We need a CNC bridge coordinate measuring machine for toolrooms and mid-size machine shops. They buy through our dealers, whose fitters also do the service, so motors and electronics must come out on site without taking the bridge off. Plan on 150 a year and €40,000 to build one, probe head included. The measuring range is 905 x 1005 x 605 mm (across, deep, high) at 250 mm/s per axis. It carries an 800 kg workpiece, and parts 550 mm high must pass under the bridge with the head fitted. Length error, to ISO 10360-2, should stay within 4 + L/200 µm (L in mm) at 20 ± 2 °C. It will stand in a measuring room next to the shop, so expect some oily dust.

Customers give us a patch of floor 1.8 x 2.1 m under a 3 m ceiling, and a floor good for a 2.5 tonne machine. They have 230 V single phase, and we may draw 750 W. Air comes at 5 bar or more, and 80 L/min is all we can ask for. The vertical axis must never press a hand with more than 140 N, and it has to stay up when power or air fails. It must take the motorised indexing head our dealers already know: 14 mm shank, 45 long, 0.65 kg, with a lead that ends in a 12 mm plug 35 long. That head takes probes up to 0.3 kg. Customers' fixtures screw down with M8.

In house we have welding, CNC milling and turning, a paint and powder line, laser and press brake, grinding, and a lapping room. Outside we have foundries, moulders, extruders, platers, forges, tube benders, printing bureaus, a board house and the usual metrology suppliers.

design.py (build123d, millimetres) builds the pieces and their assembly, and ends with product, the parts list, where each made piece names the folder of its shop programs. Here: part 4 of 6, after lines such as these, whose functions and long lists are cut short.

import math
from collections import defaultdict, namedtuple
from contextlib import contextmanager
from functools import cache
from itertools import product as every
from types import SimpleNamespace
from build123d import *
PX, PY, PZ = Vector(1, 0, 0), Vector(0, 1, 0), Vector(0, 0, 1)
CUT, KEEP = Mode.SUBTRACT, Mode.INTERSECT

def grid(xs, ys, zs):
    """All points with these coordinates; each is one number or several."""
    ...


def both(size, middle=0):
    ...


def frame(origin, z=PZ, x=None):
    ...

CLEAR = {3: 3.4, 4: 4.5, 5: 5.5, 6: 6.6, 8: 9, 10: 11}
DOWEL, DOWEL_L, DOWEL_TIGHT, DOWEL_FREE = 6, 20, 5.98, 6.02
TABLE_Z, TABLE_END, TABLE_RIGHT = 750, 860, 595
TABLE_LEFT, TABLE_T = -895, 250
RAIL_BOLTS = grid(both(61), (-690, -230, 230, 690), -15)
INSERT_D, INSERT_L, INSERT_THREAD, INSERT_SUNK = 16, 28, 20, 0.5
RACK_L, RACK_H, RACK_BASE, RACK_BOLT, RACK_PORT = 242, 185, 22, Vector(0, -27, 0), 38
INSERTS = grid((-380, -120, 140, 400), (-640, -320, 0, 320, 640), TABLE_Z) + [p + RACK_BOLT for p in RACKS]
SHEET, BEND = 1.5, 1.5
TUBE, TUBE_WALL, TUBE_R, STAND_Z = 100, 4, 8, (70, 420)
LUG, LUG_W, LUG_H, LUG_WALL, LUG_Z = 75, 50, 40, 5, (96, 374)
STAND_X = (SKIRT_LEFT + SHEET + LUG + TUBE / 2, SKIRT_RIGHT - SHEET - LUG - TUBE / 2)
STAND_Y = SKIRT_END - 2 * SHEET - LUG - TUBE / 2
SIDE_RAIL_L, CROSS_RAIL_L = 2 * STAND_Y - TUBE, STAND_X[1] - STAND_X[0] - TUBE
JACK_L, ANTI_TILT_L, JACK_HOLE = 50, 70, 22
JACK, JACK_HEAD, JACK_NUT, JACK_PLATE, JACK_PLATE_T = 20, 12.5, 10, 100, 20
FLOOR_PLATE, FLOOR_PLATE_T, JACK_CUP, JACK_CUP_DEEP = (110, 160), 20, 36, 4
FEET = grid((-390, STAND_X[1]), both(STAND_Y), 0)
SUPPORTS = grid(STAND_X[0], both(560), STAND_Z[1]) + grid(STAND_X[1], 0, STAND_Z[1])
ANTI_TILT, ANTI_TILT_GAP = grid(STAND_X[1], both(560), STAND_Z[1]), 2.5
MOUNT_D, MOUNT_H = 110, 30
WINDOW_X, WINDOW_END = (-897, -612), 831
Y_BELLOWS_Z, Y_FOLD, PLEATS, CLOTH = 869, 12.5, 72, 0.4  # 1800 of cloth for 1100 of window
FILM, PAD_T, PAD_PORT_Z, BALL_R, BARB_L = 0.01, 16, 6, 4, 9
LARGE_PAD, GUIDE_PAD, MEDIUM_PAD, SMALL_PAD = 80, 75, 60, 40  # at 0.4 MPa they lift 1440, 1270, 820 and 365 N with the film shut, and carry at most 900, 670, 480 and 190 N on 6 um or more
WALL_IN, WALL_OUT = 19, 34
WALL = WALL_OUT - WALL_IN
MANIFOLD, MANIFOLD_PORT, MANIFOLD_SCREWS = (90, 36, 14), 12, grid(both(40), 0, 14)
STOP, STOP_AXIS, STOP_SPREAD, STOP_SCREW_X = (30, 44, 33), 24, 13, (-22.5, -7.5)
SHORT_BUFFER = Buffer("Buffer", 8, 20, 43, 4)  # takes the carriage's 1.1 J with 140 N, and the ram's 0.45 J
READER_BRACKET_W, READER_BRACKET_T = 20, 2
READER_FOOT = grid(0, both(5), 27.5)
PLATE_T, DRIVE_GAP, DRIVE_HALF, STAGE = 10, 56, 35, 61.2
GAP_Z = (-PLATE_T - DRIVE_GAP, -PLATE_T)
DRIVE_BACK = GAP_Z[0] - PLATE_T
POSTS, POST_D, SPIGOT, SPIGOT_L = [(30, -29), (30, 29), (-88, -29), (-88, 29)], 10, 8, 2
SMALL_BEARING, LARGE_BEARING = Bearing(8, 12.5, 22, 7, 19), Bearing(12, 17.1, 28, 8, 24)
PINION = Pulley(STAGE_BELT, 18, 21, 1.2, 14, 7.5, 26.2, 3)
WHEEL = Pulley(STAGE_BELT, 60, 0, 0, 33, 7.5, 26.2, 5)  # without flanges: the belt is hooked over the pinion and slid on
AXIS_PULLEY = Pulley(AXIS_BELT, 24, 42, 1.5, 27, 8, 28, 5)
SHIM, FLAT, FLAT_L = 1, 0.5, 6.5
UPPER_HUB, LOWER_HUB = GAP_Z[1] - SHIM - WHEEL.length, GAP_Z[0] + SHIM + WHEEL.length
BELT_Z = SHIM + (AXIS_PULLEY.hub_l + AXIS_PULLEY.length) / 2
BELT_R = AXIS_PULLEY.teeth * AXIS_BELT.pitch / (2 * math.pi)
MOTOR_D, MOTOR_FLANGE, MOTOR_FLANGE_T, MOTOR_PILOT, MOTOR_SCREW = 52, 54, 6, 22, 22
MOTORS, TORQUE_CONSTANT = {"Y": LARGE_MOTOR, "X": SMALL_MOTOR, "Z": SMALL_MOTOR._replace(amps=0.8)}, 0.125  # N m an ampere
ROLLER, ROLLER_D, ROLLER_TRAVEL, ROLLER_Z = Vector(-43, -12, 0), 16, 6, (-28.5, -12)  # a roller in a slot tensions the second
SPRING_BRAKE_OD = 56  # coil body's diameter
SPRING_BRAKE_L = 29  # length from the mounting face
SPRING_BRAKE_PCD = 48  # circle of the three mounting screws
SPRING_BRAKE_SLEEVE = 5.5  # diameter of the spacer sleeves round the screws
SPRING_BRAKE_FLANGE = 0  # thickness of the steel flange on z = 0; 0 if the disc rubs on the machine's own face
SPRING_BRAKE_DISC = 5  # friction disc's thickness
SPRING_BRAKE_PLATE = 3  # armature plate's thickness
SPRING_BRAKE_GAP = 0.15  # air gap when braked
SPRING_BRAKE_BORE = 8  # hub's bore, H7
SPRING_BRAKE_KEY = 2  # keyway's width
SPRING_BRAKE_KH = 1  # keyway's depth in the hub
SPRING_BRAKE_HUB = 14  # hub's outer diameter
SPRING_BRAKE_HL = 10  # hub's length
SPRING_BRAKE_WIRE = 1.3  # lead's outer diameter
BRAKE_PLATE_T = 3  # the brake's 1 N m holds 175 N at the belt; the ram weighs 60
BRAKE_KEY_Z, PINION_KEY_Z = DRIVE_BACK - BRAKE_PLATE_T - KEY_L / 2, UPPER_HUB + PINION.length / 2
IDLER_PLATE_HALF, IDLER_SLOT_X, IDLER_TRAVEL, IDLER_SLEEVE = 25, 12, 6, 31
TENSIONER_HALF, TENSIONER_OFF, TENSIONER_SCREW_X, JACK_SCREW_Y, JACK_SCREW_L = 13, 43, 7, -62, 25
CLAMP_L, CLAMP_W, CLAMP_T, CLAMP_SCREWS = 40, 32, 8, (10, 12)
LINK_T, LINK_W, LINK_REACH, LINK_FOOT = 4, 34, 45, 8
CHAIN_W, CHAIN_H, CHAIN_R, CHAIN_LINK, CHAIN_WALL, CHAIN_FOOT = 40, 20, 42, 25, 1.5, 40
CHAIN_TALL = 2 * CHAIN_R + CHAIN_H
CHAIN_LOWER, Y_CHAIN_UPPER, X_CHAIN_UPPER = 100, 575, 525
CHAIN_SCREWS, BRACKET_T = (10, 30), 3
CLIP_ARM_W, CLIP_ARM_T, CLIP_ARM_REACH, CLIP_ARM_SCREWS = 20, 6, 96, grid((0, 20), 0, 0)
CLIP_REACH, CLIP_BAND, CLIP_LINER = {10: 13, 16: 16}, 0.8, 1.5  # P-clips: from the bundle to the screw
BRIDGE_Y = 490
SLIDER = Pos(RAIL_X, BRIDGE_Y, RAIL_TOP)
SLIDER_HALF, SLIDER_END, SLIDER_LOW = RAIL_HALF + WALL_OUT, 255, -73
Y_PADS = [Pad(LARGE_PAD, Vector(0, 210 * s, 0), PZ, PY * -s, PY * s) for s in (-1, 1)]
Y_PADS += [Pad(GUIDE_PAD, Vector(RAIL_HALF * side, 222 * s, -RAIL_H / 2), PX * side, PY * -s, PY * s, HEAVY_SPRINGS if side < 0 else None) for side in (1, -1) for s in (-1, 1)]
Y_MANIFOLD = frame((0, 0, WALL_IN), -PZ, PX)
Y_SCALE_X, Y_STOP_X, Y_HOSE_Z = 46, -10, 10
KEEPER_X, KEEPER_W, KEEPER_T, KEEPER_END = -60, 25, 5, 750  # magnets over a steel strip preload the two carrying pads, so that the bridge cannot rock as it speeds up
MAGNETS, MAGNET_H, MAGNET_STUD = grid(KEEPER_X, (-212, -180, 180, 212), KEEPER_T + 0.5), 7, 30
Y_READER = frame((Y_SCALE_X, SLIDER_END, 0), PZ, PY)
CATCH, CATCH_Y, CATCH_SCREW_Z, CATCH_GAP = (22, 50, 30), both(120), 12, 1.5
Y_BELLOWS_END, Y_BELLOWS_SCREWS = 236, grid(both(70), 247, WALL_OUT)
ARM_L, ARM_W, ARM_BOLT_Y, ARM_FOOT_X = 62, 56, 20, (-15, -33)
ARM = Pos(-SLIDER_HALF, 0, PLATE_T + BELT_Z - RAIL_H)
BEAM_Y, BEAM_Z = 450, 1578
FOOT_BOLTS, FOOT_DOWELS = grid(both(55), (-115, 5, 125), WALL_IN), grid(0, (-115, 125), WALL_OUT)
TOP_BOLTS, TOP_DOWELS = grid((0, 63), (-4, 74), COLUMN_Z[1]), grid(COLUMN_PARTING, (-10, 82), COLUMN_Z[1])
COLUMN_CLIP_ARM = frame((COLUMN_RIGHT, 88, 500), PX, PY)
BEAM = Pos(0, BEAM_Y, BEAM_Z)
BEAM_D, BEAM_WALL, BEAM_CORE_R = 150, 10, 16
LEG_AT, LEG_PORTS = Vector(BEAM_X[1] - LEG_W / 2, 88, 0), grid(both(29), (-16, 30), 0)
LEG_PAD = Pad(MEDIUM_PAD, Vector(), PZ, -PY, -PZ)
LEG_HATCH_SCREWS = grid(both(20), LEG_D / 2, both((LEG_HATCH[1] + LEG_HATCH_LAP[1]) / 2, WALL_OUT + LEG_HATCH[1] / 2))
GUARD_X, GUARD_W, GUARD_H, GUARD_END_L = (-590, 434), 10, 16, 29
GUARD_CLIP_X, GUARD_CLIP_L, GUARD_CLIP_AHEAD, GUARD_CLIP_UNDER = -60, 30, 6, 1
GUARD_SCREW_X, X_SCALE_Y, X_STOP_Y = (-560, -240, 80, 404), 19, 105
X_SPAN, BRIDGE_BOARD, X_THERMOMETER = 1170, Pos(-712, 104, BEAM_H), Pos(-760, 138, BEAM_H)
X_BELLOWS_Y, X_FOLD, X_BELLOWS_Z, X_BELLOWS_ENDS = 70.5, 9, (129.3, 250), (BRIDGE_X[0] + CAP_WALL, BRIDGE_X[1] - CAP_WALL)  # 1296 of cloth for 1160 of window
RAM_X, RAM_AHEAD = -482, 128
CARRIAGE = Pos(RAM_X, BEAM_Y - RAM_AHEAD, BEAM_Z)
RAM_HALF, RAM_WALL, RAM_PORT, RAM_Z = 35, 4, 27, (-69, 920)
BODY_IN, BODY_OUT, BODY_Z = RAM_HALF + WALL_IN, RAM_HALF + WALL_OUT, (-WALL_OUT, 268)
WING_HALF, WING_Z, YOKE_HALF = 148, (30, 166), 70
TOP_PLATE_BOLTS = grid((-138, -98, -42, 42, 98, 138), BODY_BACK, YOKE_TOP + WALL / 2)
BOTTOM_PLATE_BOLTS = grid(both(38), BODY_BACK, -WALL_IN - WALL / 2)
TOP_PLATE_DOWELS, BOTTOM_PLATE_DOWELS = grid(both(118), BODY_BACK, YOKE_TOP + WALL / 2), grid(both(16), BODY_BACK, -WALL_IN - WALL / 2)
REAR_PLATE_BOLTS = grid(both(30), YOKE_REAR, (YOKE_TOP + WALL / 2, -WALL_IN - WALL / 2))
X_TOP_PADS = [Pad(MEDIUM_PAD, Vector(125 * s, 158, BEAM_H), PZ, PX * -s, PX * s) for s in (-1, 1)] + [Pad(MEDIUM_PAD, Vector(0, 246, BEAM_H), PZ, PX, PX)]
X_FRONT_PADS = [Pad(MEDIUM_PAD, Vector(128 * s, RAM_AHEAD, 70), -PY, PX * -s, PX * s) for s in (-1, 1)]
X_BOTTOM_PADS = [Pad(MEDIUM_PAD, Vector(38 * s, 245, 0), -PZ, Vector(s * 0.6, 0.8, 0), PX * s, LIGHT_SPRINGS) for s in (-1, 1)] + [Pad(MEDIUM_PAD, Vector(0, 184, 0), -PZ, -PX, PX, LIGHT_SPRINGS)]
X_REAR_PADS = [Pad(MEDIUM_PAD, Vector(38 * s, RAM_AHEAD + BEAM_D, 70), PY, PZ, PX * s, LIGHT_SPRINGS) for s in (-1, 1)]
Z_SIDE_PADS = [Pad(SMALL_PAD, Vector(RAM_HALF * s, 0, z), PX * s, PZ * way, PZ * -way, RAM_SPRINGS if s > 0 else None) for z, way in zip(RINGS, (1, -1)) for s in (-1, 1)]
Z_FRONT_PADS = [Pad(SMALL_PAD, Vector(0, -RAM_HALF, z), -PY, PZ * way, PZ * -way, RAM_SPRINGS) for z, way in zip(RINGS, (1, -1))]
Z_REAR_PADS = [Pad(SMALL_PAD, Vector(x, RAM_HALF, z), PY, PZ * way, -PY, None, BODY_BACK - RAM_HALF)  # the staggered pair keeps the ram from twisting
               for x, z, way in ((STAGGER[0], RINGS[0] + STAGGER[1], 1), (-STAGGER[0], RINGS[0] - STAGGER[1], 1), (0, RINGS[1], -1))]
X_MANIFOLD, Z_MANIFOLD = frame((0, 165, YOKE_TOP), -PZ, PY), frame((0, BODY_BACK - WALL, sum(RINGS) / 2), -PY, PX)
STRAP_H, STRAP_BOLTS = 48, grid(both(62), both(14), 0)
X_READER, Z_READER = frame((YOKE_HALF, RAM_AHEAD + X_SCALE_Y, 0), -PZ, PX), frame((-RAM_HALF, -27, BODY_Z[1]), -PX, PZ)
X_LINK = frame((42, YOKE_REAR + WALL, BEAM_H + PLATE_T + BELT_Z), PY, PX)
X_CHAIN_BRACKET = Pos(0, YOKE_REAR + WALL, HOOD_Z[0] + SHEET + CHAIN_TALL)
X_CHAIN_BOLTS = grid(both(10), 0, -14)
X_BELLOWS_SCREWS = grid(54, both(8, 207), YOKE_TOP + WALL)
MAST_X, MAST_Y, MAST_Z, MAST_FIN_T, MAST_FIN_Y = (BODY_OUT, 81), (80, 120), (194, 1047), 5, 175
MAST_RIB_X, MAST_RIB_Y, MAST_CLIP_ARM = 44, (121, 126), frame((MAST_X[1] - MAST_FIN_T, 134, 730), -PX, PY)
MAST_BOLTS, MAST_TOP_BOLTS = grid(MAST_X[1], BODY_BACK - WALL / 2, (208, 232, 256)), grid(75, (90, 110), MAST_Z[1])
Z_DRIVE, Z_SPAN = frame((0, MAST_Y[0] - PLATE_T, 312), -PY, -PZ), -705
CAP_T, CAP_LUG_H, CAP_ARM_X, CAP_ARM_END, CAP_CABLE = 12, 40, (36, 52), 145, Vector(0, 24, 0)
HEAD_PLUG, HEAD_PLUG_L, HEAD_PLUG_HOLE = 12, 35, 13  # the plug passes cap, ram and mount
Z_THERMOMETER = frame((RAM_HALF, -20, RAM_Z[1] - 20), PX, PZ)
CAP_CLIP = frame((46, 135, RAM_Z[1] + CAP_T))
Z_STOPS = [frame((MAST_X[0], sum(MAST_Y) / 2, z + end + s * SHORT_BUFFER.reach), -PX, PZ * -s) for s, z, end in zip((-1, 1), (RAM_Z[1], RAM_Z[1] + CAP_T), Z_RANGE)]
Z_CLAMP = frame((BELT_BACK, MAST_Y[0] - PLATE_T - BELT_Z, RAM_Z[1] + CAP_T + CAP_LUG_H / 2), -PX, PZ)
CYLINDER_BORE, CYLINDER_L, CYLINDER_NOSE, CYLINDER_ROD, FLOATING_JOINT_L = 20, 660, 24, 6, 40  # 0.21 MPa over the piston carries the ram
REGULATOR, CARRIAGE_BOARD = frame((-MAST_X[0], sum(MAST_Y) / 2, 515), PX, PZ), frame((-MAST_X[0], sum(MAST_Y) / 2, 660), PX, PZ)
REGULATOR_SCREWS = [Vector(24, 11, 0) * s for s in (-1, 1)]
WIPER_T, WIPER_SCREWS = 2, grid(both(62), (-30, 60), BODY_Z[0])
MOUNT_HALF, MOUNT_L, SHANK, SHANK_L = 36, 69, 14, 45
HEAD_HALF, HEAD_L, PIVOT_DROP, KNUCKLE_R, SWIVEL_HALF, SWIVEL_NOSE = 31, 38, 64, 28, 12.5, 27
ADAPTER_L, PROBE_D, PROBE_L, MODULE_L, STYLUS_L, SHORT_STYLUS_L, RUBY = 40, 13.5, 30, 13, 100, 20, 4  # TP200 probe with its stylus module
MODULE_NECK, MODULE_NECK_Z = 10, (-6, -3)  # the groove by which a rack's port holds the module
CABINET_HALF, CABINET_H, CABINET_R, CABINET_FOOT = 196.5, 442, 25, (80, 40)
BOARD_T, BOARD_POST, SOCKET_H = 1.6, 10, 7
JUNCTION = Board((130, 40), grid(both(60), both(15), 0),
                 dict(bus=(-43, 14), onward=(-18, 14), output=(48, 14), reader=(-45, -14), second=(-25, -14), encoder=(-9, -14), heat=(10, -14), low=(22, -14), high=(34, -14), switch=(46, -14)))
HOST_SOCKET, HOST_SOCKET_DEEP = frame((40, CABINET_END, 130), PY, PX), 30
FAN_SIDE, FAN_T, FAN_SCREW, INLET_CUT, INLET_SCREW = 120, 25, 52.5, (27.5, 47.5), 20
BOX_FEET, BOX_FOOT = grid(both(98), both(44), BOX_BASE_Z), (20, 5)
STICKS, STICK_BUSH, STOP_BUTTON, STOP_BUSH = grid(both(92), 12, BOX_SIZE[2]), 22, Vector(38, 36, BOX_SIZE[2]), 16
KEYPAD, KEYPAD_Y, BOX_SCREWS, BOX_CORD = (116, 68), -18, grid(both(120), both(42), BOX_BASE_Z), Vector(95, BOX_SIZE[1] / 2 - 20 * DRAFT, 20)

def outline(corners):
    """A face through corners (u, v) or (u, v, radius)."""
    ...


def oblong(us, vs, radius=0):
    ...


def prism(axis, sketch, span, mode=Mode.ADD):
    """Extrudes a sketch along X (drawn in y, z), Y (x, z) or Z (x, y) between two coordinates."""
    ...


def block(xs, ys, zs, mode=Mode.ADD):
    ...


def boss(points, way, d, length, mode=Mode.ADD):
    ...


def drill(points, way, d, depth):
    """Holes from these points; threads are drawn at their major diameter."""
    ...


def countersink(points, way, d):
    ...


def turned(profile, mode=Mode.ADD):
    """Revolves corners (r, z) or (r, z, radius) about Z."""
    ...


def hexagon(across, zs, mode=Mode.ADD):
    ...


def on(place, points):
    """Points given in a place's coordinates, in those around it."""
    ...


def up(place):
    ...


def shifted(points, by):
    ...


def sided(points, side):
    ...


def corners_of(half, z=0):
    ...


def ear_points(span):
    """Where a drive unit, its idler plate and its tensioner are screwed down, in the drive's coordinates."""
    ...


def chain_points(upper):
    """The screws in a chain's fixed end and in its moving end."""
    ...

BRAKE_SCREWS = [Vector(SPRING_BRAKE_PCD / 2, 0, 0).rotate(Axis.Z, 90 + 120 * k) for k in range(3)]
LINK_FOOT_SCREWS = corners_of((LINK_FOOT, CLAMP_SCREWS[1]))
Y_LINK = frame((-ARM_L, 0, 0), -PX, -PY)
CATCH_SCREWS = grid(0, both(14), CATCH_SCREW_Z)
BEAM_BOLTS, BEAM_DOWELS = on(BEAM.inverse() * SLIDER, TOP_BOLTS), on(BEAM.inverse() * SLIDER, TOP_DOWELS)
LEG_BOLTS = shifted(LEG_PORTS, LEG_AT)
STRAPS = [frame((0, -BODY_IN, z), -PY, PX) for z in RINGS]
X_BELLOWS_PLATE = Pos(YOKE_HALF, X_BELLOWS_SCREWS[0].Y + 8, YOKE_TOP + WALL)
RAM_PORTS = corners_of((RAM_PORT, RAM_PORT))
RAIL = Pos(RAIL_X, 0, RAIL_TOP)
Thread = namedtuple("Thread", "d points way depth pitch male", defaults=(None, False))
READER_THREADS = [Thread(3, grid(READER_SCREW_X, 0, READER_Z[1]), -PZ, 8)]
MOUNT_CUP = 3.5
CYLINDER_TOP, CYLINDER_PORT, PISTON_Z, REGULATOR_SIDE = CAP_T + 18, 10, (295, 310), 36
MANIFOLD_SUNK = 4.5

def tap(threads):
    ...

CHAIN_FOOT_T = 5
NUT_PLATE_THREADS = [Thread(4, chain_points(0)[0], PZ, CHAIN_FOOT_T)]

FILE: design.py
def make_spring_brake_rotor():
    with BuildPart() as rotor:
        with Locations((0, 0, SPRING_BRAKE_FLANGE + SPRING_BRAKE_DISC / 2)):
            Cylinder((SPRING_BRAKE_PCD - SPRING_BRAKE_SLEEVE) / 2 - 1, SPRING_BRAKE_DISC)
        with Locations((0, 0, SPRING_BRAKE_FLANGE + SPRING_BRAKE_HL / 2)):
            Cylinder(SPRING_BRAKE_HUB / 2, SPRING_BRAKE_HL)
            Cylinder(SPRING_BRAKE_BORE / 2, SPRING_BRAKE_HL, mode=Mode.SUBTRACT)
            Box(SPRING_BRAKE_KEY, SPRING_BRAKE_BORE / 2 + SPRING_BRAKE_KH, SPRING_BRAKE_HL, align=(Align.CENTER, Align.MIN, Align.CENTER), mode=Mode.SUBTRACT)
    return rotor.part


def make_spring_brake_leads():
    low = SPRING_BRAKE_FLANGE + SPRING_BRAKE_DISC + SPRING_BRAKE_PLATE + SPRING_BRAKE_GAP
    with BuildPart() as leads:
        with Locations(*[Location((x, -SPRING_BRAKE_OD / 2 - 6, low + 0.3 * (SPRING_BRAKE_L - low)), (90, 0, 0)) for x in (-0.55 * SPRING_BRAKE_WIRE, 0.55 * SPRING_BRAKE_WIRE)]):
            Cylinder(SPRING_BRAKE_WIRE / 2, 17.5)
    return leads.part


def chain_threads(upper):
    return [Thread(4, chain_points(upper)[1], -PZ, CHAIN_FOOT_T)]


def make_chain_nut_plate():
    """It stays between the side walls of the chain's fixed end, so that the screws need no tool from above."""
    with BuildPart() as plate:
        block((CHAIN_LOWER - CHAIN_FOOT + 2, CHAIN_LOWER - 2), both(CHAIN_W / 2 - CHAIN_WALL - 0.1), (0, CHAIN_FOOT_T))
        tap(NUT_PLATE_THREADS)
    return plate.part


def make_chain(upper):
    def side_view(inset, past=0):
        with BuildSketch() as view:
            with Locations((0, CHAIN_TALL / 2)):
                Circle(CHAIN_TALL / 2 - inset)
                Circle(CHAIN_TALL / 2 - CHAIN_H + inset, mode=CUT)
            add(oblong((0, CHAIN_TALL), (0, CHAIN_TALL)), mode=CUT)
            add(oblong((0, CHAIN_LOWER + past), (inset, CHAIN_H - inset)))
            add(oblong((0, upper + past), (CHAIN_TALL - CHAIN_H + inset, CHAIN_TALL - inset)))
        return view.sketch

    inside = CHAIN_W / 2 - CHAIN_WALL
    with BuildPart() as chain:
        prism("Y", side_view(0), both(CHAIN_W / 2))
        prism("Y", side_view(CHAIN_WALL, 1), both(inside), CUT)
        for length, z, way in ((CHAIN_LOWER, 0, 1), (upper, CHAIN_TALL, -1)):
            with Locations(*grid([CHAIN_LINK * (k + 0.5) for k in range((length - CHAIN_FOOT) // CHAIN_LINK)], 0, z + way * CHAIN_H / 2)):
                Box(CHAIN_LINK / 2, 2 * inside, CHAIN_H, mode=CUT)  # gaps between the cross bars
        block((upper - CHAIN_FOOT, upper), both(5), (CHAIN_TALL - CHAIN_FOOT_T, CHAIN_TALL))
        drill(chain_points(upper)[0], PZ, CLEAR[4], CHAIN_WALL)
        tap(chain_threads(upper))
        block((CHAIN_LOWER - CHAIN_FOOT, CHAIN_LOWER), both(inside), (CHAIN_H / 2, CHAIN_H), CUT)  # the fixed end is open above
    return chain.part


def pleats(span, low, fold):
    """A folded cloth between two end strips: the further it is drawn out, the flatter it lies."""
    start, end = span
    half = (end - start - 2 * CLOTH) / (2 * PLEATS)
    high = low + math.sqrt(fold ** 2 - half ** 2)
    skin = min(CLOTH * math.hypot(half, high - low) / half, 0.4 * (high - low))
    crest = [(start + CLOTH + k * half, low + skin if k % 2 else high) for k in range(2 * PLEATS + 1)]
    return outline([(start, low), (start, high)] + crest + [(end, high), (end, low), (end - CLOTH, low)] + [(u, v - skin) for u, v in crest[::-1]] + [(start + CLOTH, low)])


def guideway_bellows(span):
    with BuildPart() as bellows:
        prism("X", pleats(span, Y_BELLOWS_Z, Y_FOLD), (WINDOW_X[0] + 1, WINDOW_X[1] - 1))
    return bellows.part


def make_front_guideway_bellows():
    return guideway_bellows((-WINDOW_END, BRIDGE_Y - Y_BELLOWS_END))


def make_rear_guideway_bellows():
    return guideway_bellows((BRIDGE_Y + Y_BELLOWS_END, WINDOW_END))


def beam_bellows(span):
    with BuildPart() as bellows:
        prism("Z", pleats(span, X_BELLOWS_Y, X_FOLD), X_BELLOWS_Z)
    return bellows.part


def make_left_beam_bellows():
    return beam_bellows((X_BELLOWS_ENDS[0], RAM_X - YOKE_HALF))


def make_right_beam_bellows():
    return beam_bellows((RAM_X + YOKE_HALF, X_BELLOWS_ENDS[1]))


# ---------------------------------------------------------------- Bought: probe head and racks
NECK, TRUNNION, SWIVEL_R, CLAMP_STUD = 30, 10, 24, MOUNT_HALF - SHANK / 2
SWIVEL_THREADS = [Thread(8, [(0, 0, -SWIVEL_NOSE)], PZ, 7)]
ADAPTER_THREADS = [Thread(8, [(0, 0, 0)], PZ, 5, male=True), Thread(8, [(0, 0, -ADAPTER_L)], PZ, 7)]
PROBE_THREADS, MODULE_THREADS = ADAPTER_THREADS[:1], [Thread(2, [(0, 0, -MODULE_L)], PZ, 5)]
HEAD_SOCKET, HEAD_PLUG_THREADS = [Thread(9, [CAP_CABLE], -PZ, 7, 0.5)], [Thread(9, [(0, 0, 0)], -PZ, 6, 0.5, True)]
STYLUS_THREADS = [Thread(2, [(0, 0, 0)], PZ, 3, male=True)]
CLAMP_THREADS = [Thread(6, [(0, 0, 1)], -PZ, CLAMP_STUD + 1, male=True)]
RACK_PORTS, RACK_T, RACK_LIP = grid(14, [RACK_PORT * (k - 2.5) for k in range(6)], RACK_H - 6), 9, 2.6


def make_head_body():
    with BuildPart() as body:
        block(both(HEAD_HALF), both(HEAD_HALF), (-HEAD_L, 0))
        turned([(0, 0), (32, 0), (39, -10, 20), (39, 8 - HEAD_L, 16), (30, -HEAD_L), (0, -HEAD_L)], KEEP)
        turned([(0, 0), (SHANK / 2 - 0.01, 0), (SHANK / 2 - 0.01, SHANK_L - 1), (SHANK / 2 - 1, SHANK_L), (0, SHANK_L)])
        turned([(0, -HEAD_L), (NECK / 2 + 0.03, -HEAD_L), (NECK / 2 + 0.03, 5.95 - HEAD_L), (NECK / 2 + 4.1, 5.95 - HEAD_L), (NECK / 2 + 4.1, 10.05 - HEAD_L), (0, 10.05 - HEAD_L)], CUT)
        drill([(0, -HEAD_HALF, -HEAD_L / 2)], PY, 28, 0.6)  # the round front plate, with its lamp
        boss([(0, 0.6 - HEAD_HALF, -HEAD_L / 2)], -PY, 5, 1.2)
        tap(HEAD_SOCKET)
    return body.part


def make_head_knuckle():
    """Origin: the pivot."""
    top, slot = PIVOT_DROP - HEAD_L, SWIVEL_HALF + 0.1
    with BuildPart() as knuckle:
        Sphere(KNUCKLE_R)
        block(both(KNUCKLE_R - 2), both(KNUCKLE_R), (-KNUCKLE_R, top - 1), KEEP)
        turned([(0, 14), (21, 14), (21, top - 0.3), (NECK / 2, top - 0.3), (NECK / 2, top + 6), (NECK / 2 + 4, top + 6), (NECK / 2 + 4, top + 10), (0, top + 10)])
        drill([(-slot, 0, 0)], PX, 2 * SWIVEL_R + 0.4, 2 * slot)
        prism("X", outline([(11, 0), (11, -40), (-40, -40), (-40, 22), (0, 11)]), both(slot), CUT)
        drill([(-slot - 8, 0, 0)], PX, TRUNNION + 0.06, 2 * slot + 16)
    return knuckle.part


def make_head_swivel():
    with BuildPart() as swivel:
        boss([(-SWIVEL_HALF, 0, 0)], PX, 2 * SWIVEL_R, 2 * SWIVEL_HALF)
        boss([(-SWIVEL_HALF - 8, 0, 0)], PX, TRUNNION, 2 * SWIVEL_HALF + 16)
        boss([(0, 0, 0)], -PZ, 20, SWIVEL_NOSE)
        tap(SWIVEL_THREADS)
    return swivel.part


def make_head_plug():
    r = HEAD_PLUG / 2
    with BuildPart() as plug:
        turned([(0, 0), (r, 0), (r, HEAD_PLUG_L - 10), (r - 2, HEAD_PLUG_L), (0, HEAD_PLUG_L)])
        tap(HEAD_PLUG_THREADS)
    return plug.part


def make_probe_adapter():
    with BuildPart() as adapter:
        turned([(0, 0), (10, 0), (10, -10), (PROBE_D / 2, 8 - ADAPTER_L), (PROBE_D / 2, -ADAPTER_L), (0, -ADAPTER_L)])
        tap(ADAPTER_THREADS)
    return adapter.part


def make_touch_probe():
    r = PROBE_D / 2
    with BuildPart() as probe:
        turned([(0, 0), (r - 0.4, 0), (r, -0.4), (r, 0.4 - PROBE_L), (r - 0.4, -PROBE_L), (0, -PROBE_L)])
        tap(PROBE_THREADS)
    return probe.part


def module_form():
    r, neck, (low, high) = PROBE_D / 2, MODULE_NECK / 2, MODULE_NECK_Z
    turned([(0, 0), (r, 0), (r, high), (neck, high), (neck, low), (r, low), (r, 3 - MODULE_L), (2.5, -MODULE_L), (0, -MODULE_L)])


def make_stylus_module():
    with BuildPart() as module:
        module_form()
        tap(MODULE_THREADS)
    return module.part


def stem(top, length):
    turned([(0, top), (2, top), (2, top - 8), (1, top - 12), (1, top - length + RUBY / 2), (0, top - length + RUBY / 2)])
    with Locations((0, 0, top - length + RUBY / 2)):
        Sphere(RUBY / 2)


def make_stylus():
    with BuildPart() as stylus:
        stem(0, STYLUS_L)
        tap(STYLUS_THREADS)
    return stylus.part


def make_spare_stylus(length):
    with BuildPart() as spare:
        module_form()
        stem(-MODULE_L, length)
    return spare.part


def make_clamp_knob():
    with BuildPart() as knob:
        turned([(0, 1), (12.5, 1, 1), (12.5, 9, 3), (7, 17, 3), (0, 17)])
        drill([Vector(13.5, 0, 1).rotate(Axis.Z, 30 * k) for k in range(12)], PZ, 4, 16)
        tap(CLAMP_THREADS)
    return knob.part


def make_clamp_lever():
    with BuildPart() as lever:
        turned([(0, 1), (8, 1), (8, 15, 3), (0, 15)])
        prism("Y", outline([(-22, 9, 2), (-22, 17, 3), (28, 15, 3), (28, 8, 2)]), both(5))
        tap(CLAMP_THREADS)
    return lever.part


def make_stylus_rack():
    top = RACK_PORTS[0].Z
    with BuildPart() as rack:
        prism("Z", oblong(both(28), both(38), 5), (0, RACK_BASE))
        turned([(0, RACK_BASE), (14, RACK_BASE), (13, 70), (7, 120), (7, top - RACK_T), (0, top - RACK_T)])
        prism("Y", outline([(-24, top, 2), (-22, top - RACK_T, 2), (24, top - RACK_T, 1), (24, top, 1)]), both(RACK_L / 2))
        for port in RACK_PORTS:
            for half, below in ((MODULE_NECK / 2 + 0.2, 0), (PROBE_D / 2 + 0.5, RACK_LIP)):  # the lip enters the module's groove
                prism("Z", oblong((port.X - half, 40), both(half, port.Y), half - 0.1), (top - RACK_T, top - below), CUT)
            prism("Z", oblong((-20, 6), both(13, port.Y), 3), (top, RACK_H))  # sliding lid
        drill([RACK_BOLT], PZ, CLEAR[8], RACK_BASE)
    return rack.part


# ---------------------------------------------------------------- Bought: electrics
FOOT_THREADS = [Thread(8, [(0, 0, 0)], -PZ, 14)]
TERMINAL_STEP, TERMINAL_H, INLET_DEEP = 17, 18, 24


def unit_threads(unit):
    return [Thread(unit.screw, corners_of(unit.holes), PZ, unit.screw + 1)]


def make_floor_unit(unit):
    """A closed case with a step for the screw terminals at one end"""
    length, width, height = unit.size
    with BuildPart() as case:
        block(both(length / 2), both(width / 2), (0, height))
        block((length / 2 - TERMINAL_STEP, length / 2), both(width / 2 - 2), (TERMINAL_H, height), CUT)
        with Locations((-TERMINAL_STEP / 2, 0, height)), GridLocations(8, 0, int(length / 12), 1):
            Box(3, width - 20, 2, mode=CUT)  # vents
        tap(unit_threads(unit))
    return case.part


def make_mains_inlet():
    with BuildPart() as inlet:
        prism("Z", outline([(15.5, 25.75, 2), (-15.5, 25.75, 2), (-25, 4, 5), (-25, -4, 5), (-15.5, -25.75, 2), (15.5, -25.75, 2), (25, -4, 5), (25, 4, 5)]), (0, 3))
        prism("Z", oblong(both(INLET_CUT[0] / 2 - 0.2), both(INLET_CUT[1] / 2 - 0.2), 1), (-INLET_DEEP, 0))
        block(both(12), (-21.5, -5.5), (-14, 3), CUT)
        prism("X", outline([(8, 3), (20, 3), (20, 7)]), both(9))  # rocker
        drill(grid(both(INLET_SCREW), 0, 0), PZ, CLEAR[3], 3)
        countersink(grid(both(INLET_SCREW), 0, 3), -PZ, 6.72)
    return inlet.part


def make_fan():
    with BuildPart() as fan:
        prism("Z", oblong(both(FAN_SIDE / 2), both(FAN_SIDE / 2), 6), (0, FAN_T))
        drill([(0, 0, 0)], PZ, FAN_SIDE - 4.4, FAN_T)
        boss([(0, 0, 0)], PZ, 42, FAN_T - 1)
        with Locations(Pos(0, 0, 1.5), Pos(0, 0, 1.5) * Rot(0, 0, 90)):
            Box(FAN_SIDE - 2, 4, 3)
        with PolarLocations(37, 7), Locations(Pos(0, 0, 14) * Rot(35, 0, 0)):
            Box(36, 24, 1.5)
        drill(corners_of((FAN_SCREW, FAN_SCREW)), PZ, 4.3, FAN_T)
    return fan.part


def make_cabinet_foot():
    side, height = CABINET_FOOT
    with BuildPart() as foot:
        prism("Z", oblong(both(side / 2), both(side / 2), 4), (-height, 0))
        tap(FOOT_THREADS)
    return foot.part


def make_rocker_switch():
    with BuildPart() as switch:
        block(both(10.5), both(7.5), (0, 2))
        block(both(9.5), both(6.35), (-11, 0))
        prism("Y", outline([(-8.3, 2), (8.3, 2), (8.3, 5.1), (0, 3.1), (-8.3, 3.1)]), both(5))
        with Locations(*grid(both(3.5), 0, -14)):
            Box(0.8, 4.8, 6.2)
    return switch.part


def panel_bush(d, length):
    return [Thread(d, [(0, 0, 0)], -PZ, length, 1, True)]


def make_panel_nut(d):
    with BuildPart() as nut:
        hexagon(d + 4, (0, 3))
        drill([(0, 0, 0)], PZ, d, 3)
    return nut.part


LAMP_BUSH, LAMP_L, STICK_DEEP, STOP_DEEP, KEYPAD_PLUG = 8, 16, 24, 28, 12


def make_pilot_lamp():
    with BuildPart() as lamp:
        turned([(0, 0), (5, 0), (5, 1.5), (3, 2), (3, 4.5, 2.4), (0, 4.5)])
        tap(panel_bush(LAMP_BUSH, LAMP_L))
    return lamp.part


def make_host_socket():
    with BuildPart() as socket:
        boss([(0, 0, 0)], PZ, STICK_BUSH + 4, 3)
        tap(panel_bush(STICK_BUSH, 10))
        boss([(0, 0, 0)], -PZ, STICK_BUSH - 3, HOST_SOCKET_DEEP)
        block(both(4.2), both(3.9), (-6, 3), CUT)  # USB type B
    return socket.part


def make_workpiece_socket():
    with BuildPart() as socket:
        boss([(0, 0, 0)], PZ, STOP_BUSH + 4, 3)
        tap(panel_bush(STOP_BUSH, LAMP_L))
        drill([(0, 0, 3)], -PZ, 9, 9)
    return socket.part


def make_rubber_foot():
    d, height = BOX_FOOT
    with BuildPart() as foot:
        turned([(0, 0), (d / 2, 0), (d / 2 - 1, -height, 1), (0, -height)])
    return foot.part


def make_joystick():
    with BuildPart() as stick:
        turned([(0, 0), (16, 0), (16, 4, 2), (9, 9), (6.5, 15), (8, 22), (8, 56, 5), (0, 56)])
        tap(panel_bush(STICK_BUSH, 10))
        boss([(0, 0, 0)], -PZ, STICK_BUSH - 3, STICK_DEEP)
    return stick.part


def make_stop_button():
    with BuildPart() as button:
        turned([(0, 0), (10, 0), (10, 5), (6, 5), (6, 13), (0, 13)])
        tap(panel_bush(STOP_BUSH, 9.5))
        block(both(5), both(5), (-STOP_DEEP, 0))
    return button.part


def make_stop_button_head():
    with BuildPart() as head:
        turned([(0, 13), (9, 13), (15, 17), (15, 26, 5), (0, 27)])
    return head.part


def make_keypad():
    with BuildPart() as keypad:
        prism("Z", oblong(both(KEYPAD[0] / 2), both(KEYPAD[1] / 2), 4), (0, 1))
        with BuildSketch(Plane.XY.offset(1)):
            with GridLocations(18, 15, 6, 4):
                RectangleRounded(14, 11, 2)
        extrude(amount=0.6)
        block(both(11), both(1.5), (-KEYPAD_PLUG, 0))
    return keypad.part


# ---------------------------------------------------------------- Fitting: each step notes places, bodies, joins and the order
places, bodies, joins, order = defaultdict(list), defaultdict(list, base=[]), [], []
joints, couples, drives, slings = [], [], [], []
bench = SimpleNamespace(body="base", place=Location(), steps=order)


def xyz(vector):
    return [round(v, 4) + 0.0 for v in Vector(vector)]


def heading(way):
    """A direction on the bench, in the machine's coordinates."""
    return (bench.place * Pos(Vector(way))).position - bench.place.position


@contextmanager
def within(place=Location(), body=None):
    before = bench.place, bench.body
    bench.place, bench.body = bench.place * place, body or bench.body
    yield
    bench.place, bench.body = before


@contextmanager
def group(name, way, travel):
    """What is put within is built aside, and then brought in as one."""
    outer, bench.steps = bench.steps, []
    yield
    outer.append({"group": name, "steps": bench.steps})
    bench.steps = outer
    step(["@" + name], way, travel)


def lay(name, where=Location(), body=None):
    names = []
    for place in where if isinstance(where, list) else [where]:
        places[name].append(bench.place * (place if isinstance(place, Location) else Pos(place)))
        names.append(f"{name}-{len(places[name])}")
    bodies[body or bench.body] += names
    return names


def step(names, way, travel):
    bench.steps.append({"put": names, "from": xyz(heading(way)), "travel": travel})
    return names


def put(name, where=Location(), way=PZ, travel=100, body=None):
    return step(lay(name, where, body), way, travel)


def put_along(name, where, *moves):
    """moves: its way out, one after the other."""
    names = lay(name, where)
    bench.steps.append({"put": names, "path": [xyz(heading(move)) for move in moves]})
    return names


def wind(belt):
    bench.steps.append({"put": [belt], "in_place": "wound"})
    return belt


def join(how, first, second):
    joins.extend([a, b, how] for a in first for b in second)


def facing(points, way):
    return [frame(p, way) for p in points]


def screw(kind, d, length, points, way, lift=0, sunk=0):
    """Screws that are driven along way; their heads seat lift before these points."""
    return put(f"{kind} screw M{d}x{length}", facing(shifted(points, way * -lift), -way), -way, length + sunk + 5)


def clinch(sheet, d, points, way):
    join("press", put(f"Clinch nut M{d}", facing(points, way), way, 10), sheet)


def dowel_pair(piece, points, way):
    """A round dowel and a diamond pin, whose lands stand across the line between them, stick out of the piece along way."""
    first, second = points
    join("press", put("Dowel", frame(first - way * DOWEL_L / 2, way), way, 20) + put("Diamond pin", frame(second, way, way.cross(second - first).normalized()), way, 20), piece)


def hinge(name, at, axis=PZ):
    joints.append({"name": name, "type": "hinge", "on": bench.body, "moves": name, "at": xyz(on(bench.place, [at])[0]), "axis": xyz(heading(axis))})


def fit_stand():
    low, high = STAND_Z[0] + TUBE / 2, STAND_Z[1] - TUBE / 2
    plates = put("Floor plate", FEET)
    with group("stand", PZ, 100):
        corners = grid(STAND_X, both(STAND_Y), STAND_Z[0])
        legs, side_rails, cross_rails = {}, {}, {}
        for corner in corners:
            legs[corner.X, corner.Y] = put("Stand leg", corner, PZ, 400)
            for way in (PX * math.copysign(1, corner.X), PY * math.copysign(1, corner.Y)):
                if way.Y > -1 or corner.X > 0:
                    lugs = [frame(Vector(corner.X, corner.Y, z) + way * (TUBE + LUG) / 2, PZ, way) for z in LUG_Z]
                    join("weld", put("Skirt lug", lugs, way, 20), legs[corner.X, corner.Y])
        for x, z in every(STAND_X, (low, high)):
            side_rails[x, z] = put("Stand side rail", frame((x, -SIDE_RAIL_L / 2, z), PY, PZ if z == high else -PZ), PX * -math.copysign(1, x), 120)
            join("weld", side_rails[x, z], legs[x, -STAND_Y] + legs[x, STAND_Y])
        for y, z in every(both(STAND_Y), (low, high)):
            cross_rails[y, z] = put("Stand cross rail", frame((STAND_X[0] + TUBE / 2, y, z), PX, -PZ), PY * math.copysign(1, y), 120)
            join("weld", cross_rails[y, z], legs[STAND_X[0], y] + legs[STAND_X[1], y])
        for p in FEET:
            join("weld", put("Jack plate", p + PZ * (STAND_Z[0] - JACK_PLATE_T), -PZ, 30), legs.get((p.X, p.Y)) or cross_rails[p.Y, low])
        for p in SUPPORTS + ANTI_TILT:
            join("weld", put("Jack plate", p, PZ, 30), side_rails[p.X, high])
        put("Jack nut", shifted(FEET, PZ * (STAND_Z[0] - JACK_PLATE_T - JACK_NUT)), -PZ, 20)
        feet = put("Jack screw", facing(shifted(FEET, PZ * (FLOOR_PLATE_T - JACK_CUP_DEEP + JACK_HEAD)), -PZ), -PZ, JACK_L + 10)
    joins.extend([foot, plate, "rests"] for foot, plate in zip(feet, plates))
    underside = TABLE_Z - TABLE_T - STAND_Z[1]
    put("Jack nut", shifted(SUPPORTS + ANTI_TILT, PZ * JACK_PLATE_T), PZ, 20)
    jacks = put("Jack screw", shifted(SUPPORTS, PZ * (underside - MOUNT_H + MOUNT_CUP - JACK_HEAD)), PZ, JACK_L + 10)
    put("Anti-tilt screw", shifted(ANTI_TILT, PZ * (underside - ANTI_TILT_GAP - JACK_HEAD)), PZ, ANTI_TILT_L + 10)
    mounts = put("Table mount", shifted(SUPPORTS, PZ * (underside - MOUNT_H)), PZ, 30)
    joins.extend([mount, jack, "rests"] for mount, jack in zip(mounts, jacks))
    return mounts


def fit_table(mounts):
    table = put("Granite table", Location(), PZ, 300)
    join("rests", table, mounts)
    join("glue", put("Table insert", shifted(INSERTS, PZ * -INSERT_SUNK), PZ, 40), table)
    with within(RAIL):
        rail = put("Granite rail")
        join("glue", rail, table)
        screw("Cap", 8, 80, RAIL_BOLTS, -PZ)
        join("glue", put("Y scale", frame((Y_SCALE_X, 0, 0), PZ, PY), PZ, 10), rail)
        join("glue", put("Keeper strip", Pos(KEEPER_X, 0, 0), PZ, 20), rail)
    return rail


def fit_thermometer(place, carrier):
    join("glue", put("Temperature sensor", place, up(place), 10), carrier)


PAD_NAMES = {LARGE_PAD: "Large air pad", GUIDE_PAD: "Guide air pad", MEDIUM_PAD: "Medium air pad", SMALL_PAD: "Small air pad"}


def pad_place(pad):
    return frame(pad.spot + pad.up * FILM, pad.up, pad.port)


def fit_pads(pads):
    for pad in pads:
        with group(f"pad {len(places['Hose barb']) + 1}", pad.enters, 100 if pad.spot.dot(pad.enters) else 130):
            disc = put(PAD_NAMES[pad.size], pad_place(pad))
            join("glue", disc, put("Orifice", pad_place(pad), -pad.up, 10))
            if pad.enters == -pad.up:  # it is pushed onto its stud, and must stay there
                join("glue", disc, put("Pad keeper", pad_place(pad) * Pos(0, 0, PAD_T), pad.up, 10))
            put("Hose barb", pad_place(pad) * frame((pad.size / 2, 0, PAD_PORT_Z), PX), pad.port, 10)


def fit_studs(pads):
    for pad in pads:
        with within(pad_place(pad)):
            ball, seat = Pos(0, 0, PAD_T), Pos(0, 0, pad.reach - FILM)
            if pad.springs:
                for name in ("Preload plunger", f"Disc springs {pad.springs.series}", "Preload screw"):
                    put(name, ball, PZ, 30)
                put("Preload nut", seat, PZ, 12)
            elif pad.reach == WALL_OUT:
                put("Ball stud", ball, PZ, pad.reach)
                put("Stud nut", seat, PZ, 10)
            else:
                put("Long ball stud", ball, PZ, pad.reach)
                put("Stud nut", seat * frame((0, 0, -WALL), -PZ), -PZ, pad.reach)


def fit_bearings(pads):
    """Each pad is held in its gap until its own stud is in."""
    for pad in pads:
        fit_pads([pad])
        fit_studs([pad])


def fit_clip(d, place):
    with within(place):
        put(f"Cable clip {d}", Location(), PZ, 30)
        screw("Button", 5, 8, [(0, 0, 0)], -PZ, 2 * CLIP_BAND)


ARM_CLIP = Pos(CLIP_ARM_REACH, 0, CLIP_ARM_T)


def fit_clip_arm(place, d, length):
    with within(place):
        put("Clip arm", Location(), PZ, 20)
        screw("Button", 4, length, CLIP_ARM_SCREWS, -PZ, CLIP_ARM_T)
        fit_clip(d, ARM_CLIP)


def fit_manifold(axis, place):
    with within(place):
        put(f"{axis} manifold", Location(), PZ, 20)
        screw("Cap", 4, 20, MANIFOLD_SCREWS, -PZ, -MANIFOLD_SUNK, MANIFOLD_SUNK)


def fit_reader(place):
    with within(place):
        with group(f"reader {len(places['Scale reader']) + 1}", PX, 60):
            put("Scale reader")
            put("Reader bracket", Location(), PZ, 20)
            screw("Button", 3, 8, READER_THREADS[0].points, -PZ, READER_BRACKET_T)
        screw("Button", 4, 10, READER_FOOT, -PX, READER_BRACKET_T)


def fit_stops(stops, buffer=SHORT_BUFFER):
    buffers = []
    for place in stops:
        with within(place):
            with group(f"stop {len(places['End stop']) + 1}", PZ, 40):
                put("End stop")
                buffers += put(buffer.name, frame((0, -STOP_SPREAD, STOP_AXIS), PX), PX, buffer.tail + 5)
                put("Limit switch", frame((0, STOP_SPREAD, STOP_AXIS), PX), PX, 50)
            screw("Cap", 5, 35, grid(STOP_SCREW_X, 0, STOP[2] - 6), -PZ, sunk=6)
    return buffers


def fit_board(name, board, place, sheet=None, t=0):
    """On screwed standoffs, or on clinched ones in a sheet of thickness t."""
    with within(place):
        if sheet:
            join("press", put(f"Clinch standoff {t + BOARD_POST}", shifted(board.holes, PZ * -t), -PZ, 20), sheet)
        else:
            put("Board standoff", board.holes, PZ, 15)
        put(name, Pos(0, 0, BOARD_POST), PZ, 20)
        screw("Button", 3, 6, shifted(board.holes, PZ * (BOARD_POST + BOARD_T)), -PZ)


def fit_pulley(name, pulley, bore, place, length, way=PZ):
    """One set screw bears on the flat and one across it."""
    with within(place):
        names = put(name, Location(), way, 70)
        for side, seat in ((PX, bore / 2 - FLAT), (PY, bore / 2)):
            screw("Set", pulley.screw, length, [side * (seat + length) + PZ * (pulley.hub_l / 2)], -side)
    return names[0]


def fit_drive(axis, place, span):
    """Motor, two belt stages and the axis belt with its idler; returns the belt and the pulley that drives it.

    Shims are chosen to leave the shafts 0.1 of end play. Every screw of a drive is set with thread locker.
    """
    output, middle, motor, idler, roller = (f"{axis} {word}" for word in ("output", "middle", "motor", "idler", "roller"))
    servo = MOTORS[axis]
    upper, lower, outward = Pos(0, 0, UPPER_HUB), frame((0, 0, LOWER_HUB), -PZ), PX * math.copysign(1, span)
    to_middle, to_motor, stage_z = Pos(-STAGE, 0, 0), Pos(-2 * STAGE, 0, 0), (WHEEL.hub_l + WHEEL.length) / 2

    def bearings(plate, face, toward):
        inner = []
        for size, bearing, x, body in (("6001", LARGE_BEARING, 0, output), ("608", SMALL_BEARING, -STAGE, middle)):
            seat = frame((x, 0, face), -toward)
            rings = step(lay(f"Bearing {size} outer ring", seat) + lay(f"Bearing {size} inner ring", seat, body), toward, 20)
            join("press", rings[:1], plate)
            inner.append(rings[1])
        return inner

    with within(place):
        with group(f"{axis} drive", PZ, 260):
            inner = bearings(put("Drive back plate", Pos(0, 0, GAP_Z[0])), GAP_Z[0], PZ)
            with within(to_middle, middle):
                put("Small shim", Pos(0, 0, GAP_Z[0]), PZ, 10)
                with group(middle, PZ, 40):
                    shafts = put("Middle shaft")
                    middle_wheel = fit_pulley("Middle wheel", WHEEL, SMALL_BEARING.bore, lower, 10)
                    put("Key", Pos(0, 0, PINION_KEY_Z), PX, 10)
                    middle_pinion = put("Keyed pinion", upper, PZ, 70)[0]
                    put("Small shim", Pos(0, 0, GAP_Z[1] - SHIM), PZ, 20)
            with within(body=output):
                shafts = put("Output shaft", Location(), PZ, 40) + shafts
                output_wheel = fit_pulley("Output wheel", WHEEL, LARGE_BEARING.bore, upper, 10)
                put("Large shim", Pos(0, 0, GAP_Z[1] - SHIM), PZ, 50)
            with group(motor, -PZ, 60):
                unit = step(lay(servo.case, to_motor * Pos(0, 0, DRIVE_BACK)) + lay(servo.rotor, to_motor * Pos(0, 0, DRIVE_BACK), motor), PZ, 10)
                with within(to_motor, motor):
                    motor_pinion = fit_pulley("Pinion", PINION, SMALL_BEARING.bore, lower, 3, -PZ)  # teeth first
            screw("Button", 4, 16, on(to_motor, corners_of((MOTOR_SCREW, MOTOR_SCREW), GAP_Z[0])), -PZ)
            first = wind(*lay("Stage belt", frame((-STAGE, 0, LOWER_HUB - stage_z), PZ, -PX)))
            second = wind(*lay("Second stage belt", frame((0, 0, UPPER_HUB + stage_z), -PZ, -PX)))
            put("Drive post", shifted(POSTS, PZ * GAP_Z[0]), PZ, 70)
            with group(f"{axis} front plate", PZ, 50):
                inner += bearings(put("Drive front plate"), GAP_Z[1], -PZ)
                tension = step(lay("Roller axle", ROLLER) + lay("Tension roller", ROLLER, roller), -PZ, 30)[1]
                put("Washer", ROLLER, PZ, 10)
                screw("Button", 5, 20, [ROLLER], -PZ, 1)
            joins.extend([ring_name, shaft, "press"] for ring_name, shaft in zip(inner, shafts * 2))
            screw("Cap", 5, 75, shifted(POSTS, PZ * DRIVE_BACK), PZ)
            with within(body=output):
                pulley = fit_pulley("Axis pulley", AXIS_PULLEY, LARGE_BEARING.bore, Pos(0, 0, SHIM), 8)
            if axis == "Z":
                seat = frame((-STAGE, 0, DRIVE_BACK - BRAKE_PLATE_T), -PZ)
                put("Key", to_middle * Pos(0, 0, BRAKE_KEY_Z), PX, 10, middle)
                put("Brake plate", Pos(-STAGE, 0, DRIVE_BACK), -PZ, 30)
                fixed = [name for piece in ("body", "plate", "leads") for name in lay(f"Spring brake {piece}", seat * Rot(0, 0, 180))]
                step(fixed + lay("Spring brake rotor", seat * Rot(0, 0, -90), middle), -PZ, 40)
                screw("Cap", 3, 40, shifted(BRAKE_SCREWS, seat.position), PZ, SPRING_BRAKE_L)
        with group(idler, PZ, 60):
            put("Idler plate", Pos(span, 0, 0))
            wheel = step(lay("Idler sleeve", Pos(span, 0, 0)) + lay("Idler wheel", Pos(span, 0, 0), idler), PZ, 20)[1]
            screw("Cap", 8, 40, [(span, 0, IDLER_SLEEVE)], -PZ)
        put("Tensioner", outward * (abs(span) - TENSIONER_OFF), PZ, 30)
        ears = shifted(ear_points(span), PZ * PLATE_T)
        put("Washer", ears[3:5], PZ, 10)  # over the idler plate's slots
        screw("Cap", 5, 20, ears[:3] + shifted(ears[3:5], PZ) + ears[5:], -PZ)
        screw("Set", 5, JACK_SCREW_L, [outward * (abs(span) - IDLER_PLATE_HALF) + Vector(0, JACK_SCREW_Y, -PLATE_T / 2)], outward, JACK_SCREW_L, sunk=8)
        belt = lay(f"{axis} belt", frame((0, 0, BELT_Z), PZ, outward))[0]
        for name, x in ((output, 0), (middle, -STAGE), (motor, -2 * STAGE), (idler, span)):
            hinge(name, (x, 0, GAP_Z[1]))
        hinge(roller, ROLLER + PZ * GAP_Z[1])
    couples.extend([{"follows": middle, "drive": output, "between": [middle_pinion, output_wheel], "belt": second},
                    {"follows": motor, "drive": middle, "between": [motor_pinion, middle_wheel], "belt": first},
                    {"follows": roller, "drive": middle, "between": [tension, middle_pinion], "belt": second, "crossed": True},
                    {"follows": idler, "drive": output, "between": [wheel, pulley], "belt": belt}])
    peak = servo.amps * TORQUE_CONSTANT
    drives.append({"joint": axis, "by": unit, "rated": belt_force(min(servo.torque, peak)), "peak": belt_force(peak), "speed": AXIS_SPEED, "brake": axis == "Z"})
    return SimpleNamespace(axis=axis, belt=belt, pulley=pulley, centre=on(bench.place * place, [(0, 0, BELT_Z)])[0], up=heading(up(place)))


REDUCTION, EFFICIENCY = (WHEEL.teeth / PINION.teeth) ** 2, 0.9
AXIS_SPEED = 250  # of the 540 mm/s that the motor's full speed would give


def belt_force(torque):
    """At the current limit Y pulls 164 N (1.5 m/s2; 260 N would tip the bridge), X 105 N (250 N would lift the leg), Z 52 N (a hand bears 140, and without balance air the ram's 60 N come on top)."""
    return round(torque * REDUCTION * EFFICIENCY / BELT_R * 1000)

def fit_clamp(drive, place, length, way):
    """Ties the slide, which moves along way, to its belt."""
    wind(drive.belt)
    with within(place):
        clamp = put_along("Belt clamp", Location(), PZ * 6, PY * 40)
        screw("Cap", 4, length, corners_of(CLAMP_SCREWS, CLAMP_T), -PZ)
        sense = math.copysign(1, drive.up.cross(bench.place.position - drive.centre).dot(way))
    couples.insert(0, {"follows": f"{drive.axis} output", "drive": drive.axis, "ratio": sense * math.degrees(1 / BELT_R), "between": [drive.pulley, clamp[0]], "belt": drive.belt})


def fit_link(place):
    with within(place):
        put("Belt link", Location(), PZ, 20)
        screw("Button", 4, 12, LINK_FOOT_SCREWS, -PZ, LINK_T)
    return place * Pos(LINK_REACH, 0, LINK_T)


def fit_bridge():
    with within(SLIDER, "bridge"):
        with group("slider", PZ, 120):
            column = put("Column")
            dowel_pair(column, FOOT_DOWELS, -PZ)
            dowel_pair(column, TOP_DOWELS, PZ)
            put("Slider", Location(), -PZ, 40)
            screw("Cap", 8, 30, FOOT_BOLTS, PZ)
            fit_manifold("Y", Y_MANIFOLD)
            put("Pot magnet", MAGNETS, -PZ, 45)
            put("Magnet nut", [Vector(p.X, p.Y, WALL_OUT) for p in MAGNETS], PZ, 15)
            fit_clip_arm(COLUMN_CLIP_ARM, 16, 12)
            put("Tip catch", grid(SLIDER_HALF, CATCH_Y, 0), PX, 30)
            screw("Cap", 5, 30, [p + Vector(SLIDER_HALF, y, 0) for p in CATCH_SCREWS for y in CATCH_Y], -PX, CATCH[0])
        fit_bearings(Y_PADS)
        fit_reader(Y_READER)
        plates = put("Y bellows plate", [Rot(0, 0, 180), Location()], PZ, 30)
        screw("Button", 4, 10, [Vector(p.X, s * p.Y, p.Z) for p in Y_BELLOWS_SCREWS for s in (-1, 1)], -PZ, 2)
        with within(ARM):
            with group("arm", -PX, 60):
                put("Drive arm")
                put("Y chain bracket", Location(), -PZ, 20)
                screw("Button", 4, 12, grid(ARM_FOOT_X, 0, -LINK_W / 2), PZ, BRACKET_T)
            screw("Cap", 6, 50, grid(25 - ARM_L, both(ARM_BOLT_Y), 0), PX)
            y_clamp = SLIDER * ARM * fit_link(Y_LINK)
    with within(LEG_FOOT, "bridge"), group("leg", PZ, 60):
        put("Leg shoe")
        fit_studs([LEG_PAD])
        put("Leg", Pos(0, 0, WALL_OUT), PZ, 30)
        screw("Cap", 6, 20, shifted(LEG_PORTS, PZ * (WALL_IN + 7)), PZ)
        fit_pads([LEG_PAD])
        put("Leg hatch", Location(), PY, 20)
        screw("Button", 3, 6, LEG_HATCH_SCREWS, -PY, SHEET)
    with within(BEAM, "bridge"):
        beam = put("Beam", Location(), PZ, 60)
        put("Cap screw M10x25", shifted(BEAM_BOLTS, PZ * BEAM_WALL), PZ, 160)
        put("Cap screw M6x25", shifted(LEG_BOLTS, PZ * BEAM_WALL), PZ, 160)
        join("glue", put("X scale", frame((0, X_SCALE_Y, 0), -PZ), -PZ, 10), beam)
        guard = put("Scale guard", Location(), -PZ, 30)
        screw("Countersunk", 3, 25, grid(GUARD_SCREW_X, GUARD_W / 2, -GUARD_H), PZ)
        join("glue", put("Guard end", Pos(GUARD_X[1], 0, 0), -PZ, 30), beam)
        join("glue", put("Guard clip", Pos(GUARD_CLIP_X, 0, 0), -PY, 30), guard)
        join("glue", put("Lower bellows guide", Location(), PZ, 10), beam)
        fit_thermometer(X_THERMOMETER, beam)
    return y_clamp, plates


LEG_FOOT = BEAM * Pos(LEG_AT + PZ * (TABLE_Z - BEAM_Z))
X_PADS = X_TOP_PADS + X_FRONT_PADS + X_BOTTOM_PADS + X_REAR_PADS


def fit_carriage():
    with within(CARRIAGE, "carriage"):
        with group("carriage", -PY, 260):
            body = put("Carriage body")
            dowel_pair(body, TOP_PLATE_DOWELS, PY)
            dowel_pair(body, BOTTOM_PLATE_DOWELS, PY)
            fit_studs(Z_REAR_PADS)
            fit_manifold("Z", Z_MANIFOLD)
            with group("top plate", PY, 30):
                put("Carriage top plate")
                fit_manifold("X", X_MANIFOLD)
            put("Carriage bottom plate", Location(), PY, 30)
            screw("Cap", 6, 25, TOP_PLATE_BOLTS + BOTTOM_PLATE_BOLTS, PY, WALL)
        put("Carriage rear plate", Location(), PY, 40)
        screw("Cap", 6, 20, REAR_PLATE_BOLTS, -PY, WALL - 7)
        fit_bearings(X_PADS)
        fit_reader(X_READER)
        x_clamp = CARRIAGE * fit_link(X_LINK)
        with within(X_CHAIN_BRACKET):
            put("X chain bracket", Location(), PY, 30)
            screw("Button", 4, 12, X_CHAIN_BOLTS, -PY, BRACKET_T)
        plates = put("X bellows plate", [Pos(-YOKE_HALF, *tuple(X_BELLOWS_PLATE.position)[1:]) * Rot(0, 0, 180), X_BELLOWS_PLATE], PZ, 30)
        screw("Button", 4, 10, X_BELLOWS_SCREWS + sided(X_BELLOWS_SCREWS, -1), -PZ, 2)
        for side, name in ((-1, "Left mast"), (1, "Right mast")):
            put(name, Location(), PX * side, 40)
            screw("Countersunk", 6, 25, sided(MAST_BOLTS, side), PX * -side)
            if side < 0:
                fit_board("Junction board", JUNCTION, CARRIAGE_BOARD)
                with within(REGULATOR):
                    put("Balance regulator", Location(), PZ, 30)
                    screw("Button", 4, 12, REGULATOR_SCREWS, -PZ, 3)
        fit_clip_arm(MAST_CLIP_ARM, 10, 10)
    return x_clamp, plates


def fit_ram():
    with within(CARRIAGE, "carriage"):
        buffers = fit_stops(Z_STOPS)
        drive = fit_drive("Z", Z_DRIVE, Z_SPAN)
        fit_pads(Z_REAR_PADS)
        with within(body="ram"), group("ram", -PY, 220):
            ram = put("Ram", Pos(0, 0, RAM_Z[0]))
            join("glue", put("Z scale", frame((-RAM_HALF, Z_READER.position.Y, 0), -PX, PZ), -PX, 10), ram)
            fit_thermometer(Z_THERMOMETER, ram)
            with group("balancer", PZ, CYLINDER_L + 20):
                put("Ram cap", Pos(0, 0, RAM_Z[1]))
                fit_clip(10, CAP_CLIP)
                step(lay("Balance cylinder", Pos(0, 0, RAM_Z[1])) + lay("Balance rod", Location(), "carriage"), -PZ, 160)
                put("Hose barb", frame((CYLINDER_PORT, 0, RAM_Z[1] + CAP_T + 9), PX), PX, 15)
            screw("Cap", 5, 25, shifted(RAM_PORTS, PZ * RAM_Z[1]), -PZ, CAP_T)
        for strap in STRAPS:
            with within(strap):
                put("Ram strap", Location(), PZ, 30)
                screw("Cap", 6, 25, STRAP_BOLTS, -PZ, WALL)
        fit_bearings(Z_SIDE_PADS + Z_FRONT_PADS)
        fit_reader(Z_READER)
        with within(body="ram"):
            fit_clamp(drive, Z_CLAMP, 16, PZ)
        put("Tower plate", Pos(0, 0, MAST_Z[1]), PZ, 30)
        screw("Cap", 5, 20, MAST_TOP_BOLTS + sided(MAST_TOP_BOLTS, -1), -PZ, PLATE_T)
        put("Ram wiper plate", Pos(0, 0, BODY_Z[0]), -PZ, 60)
        screw("Button", 4, 10, WIPER_SCREWS, PZ, WIPER_T)
    return buffers


PROBE_STACK = (("Probe adapter", ADAPTER_L), ("Touch probe", PROBE_L), ("Stylus module", MODULE_L), ("Stylus", STYLUS_L))
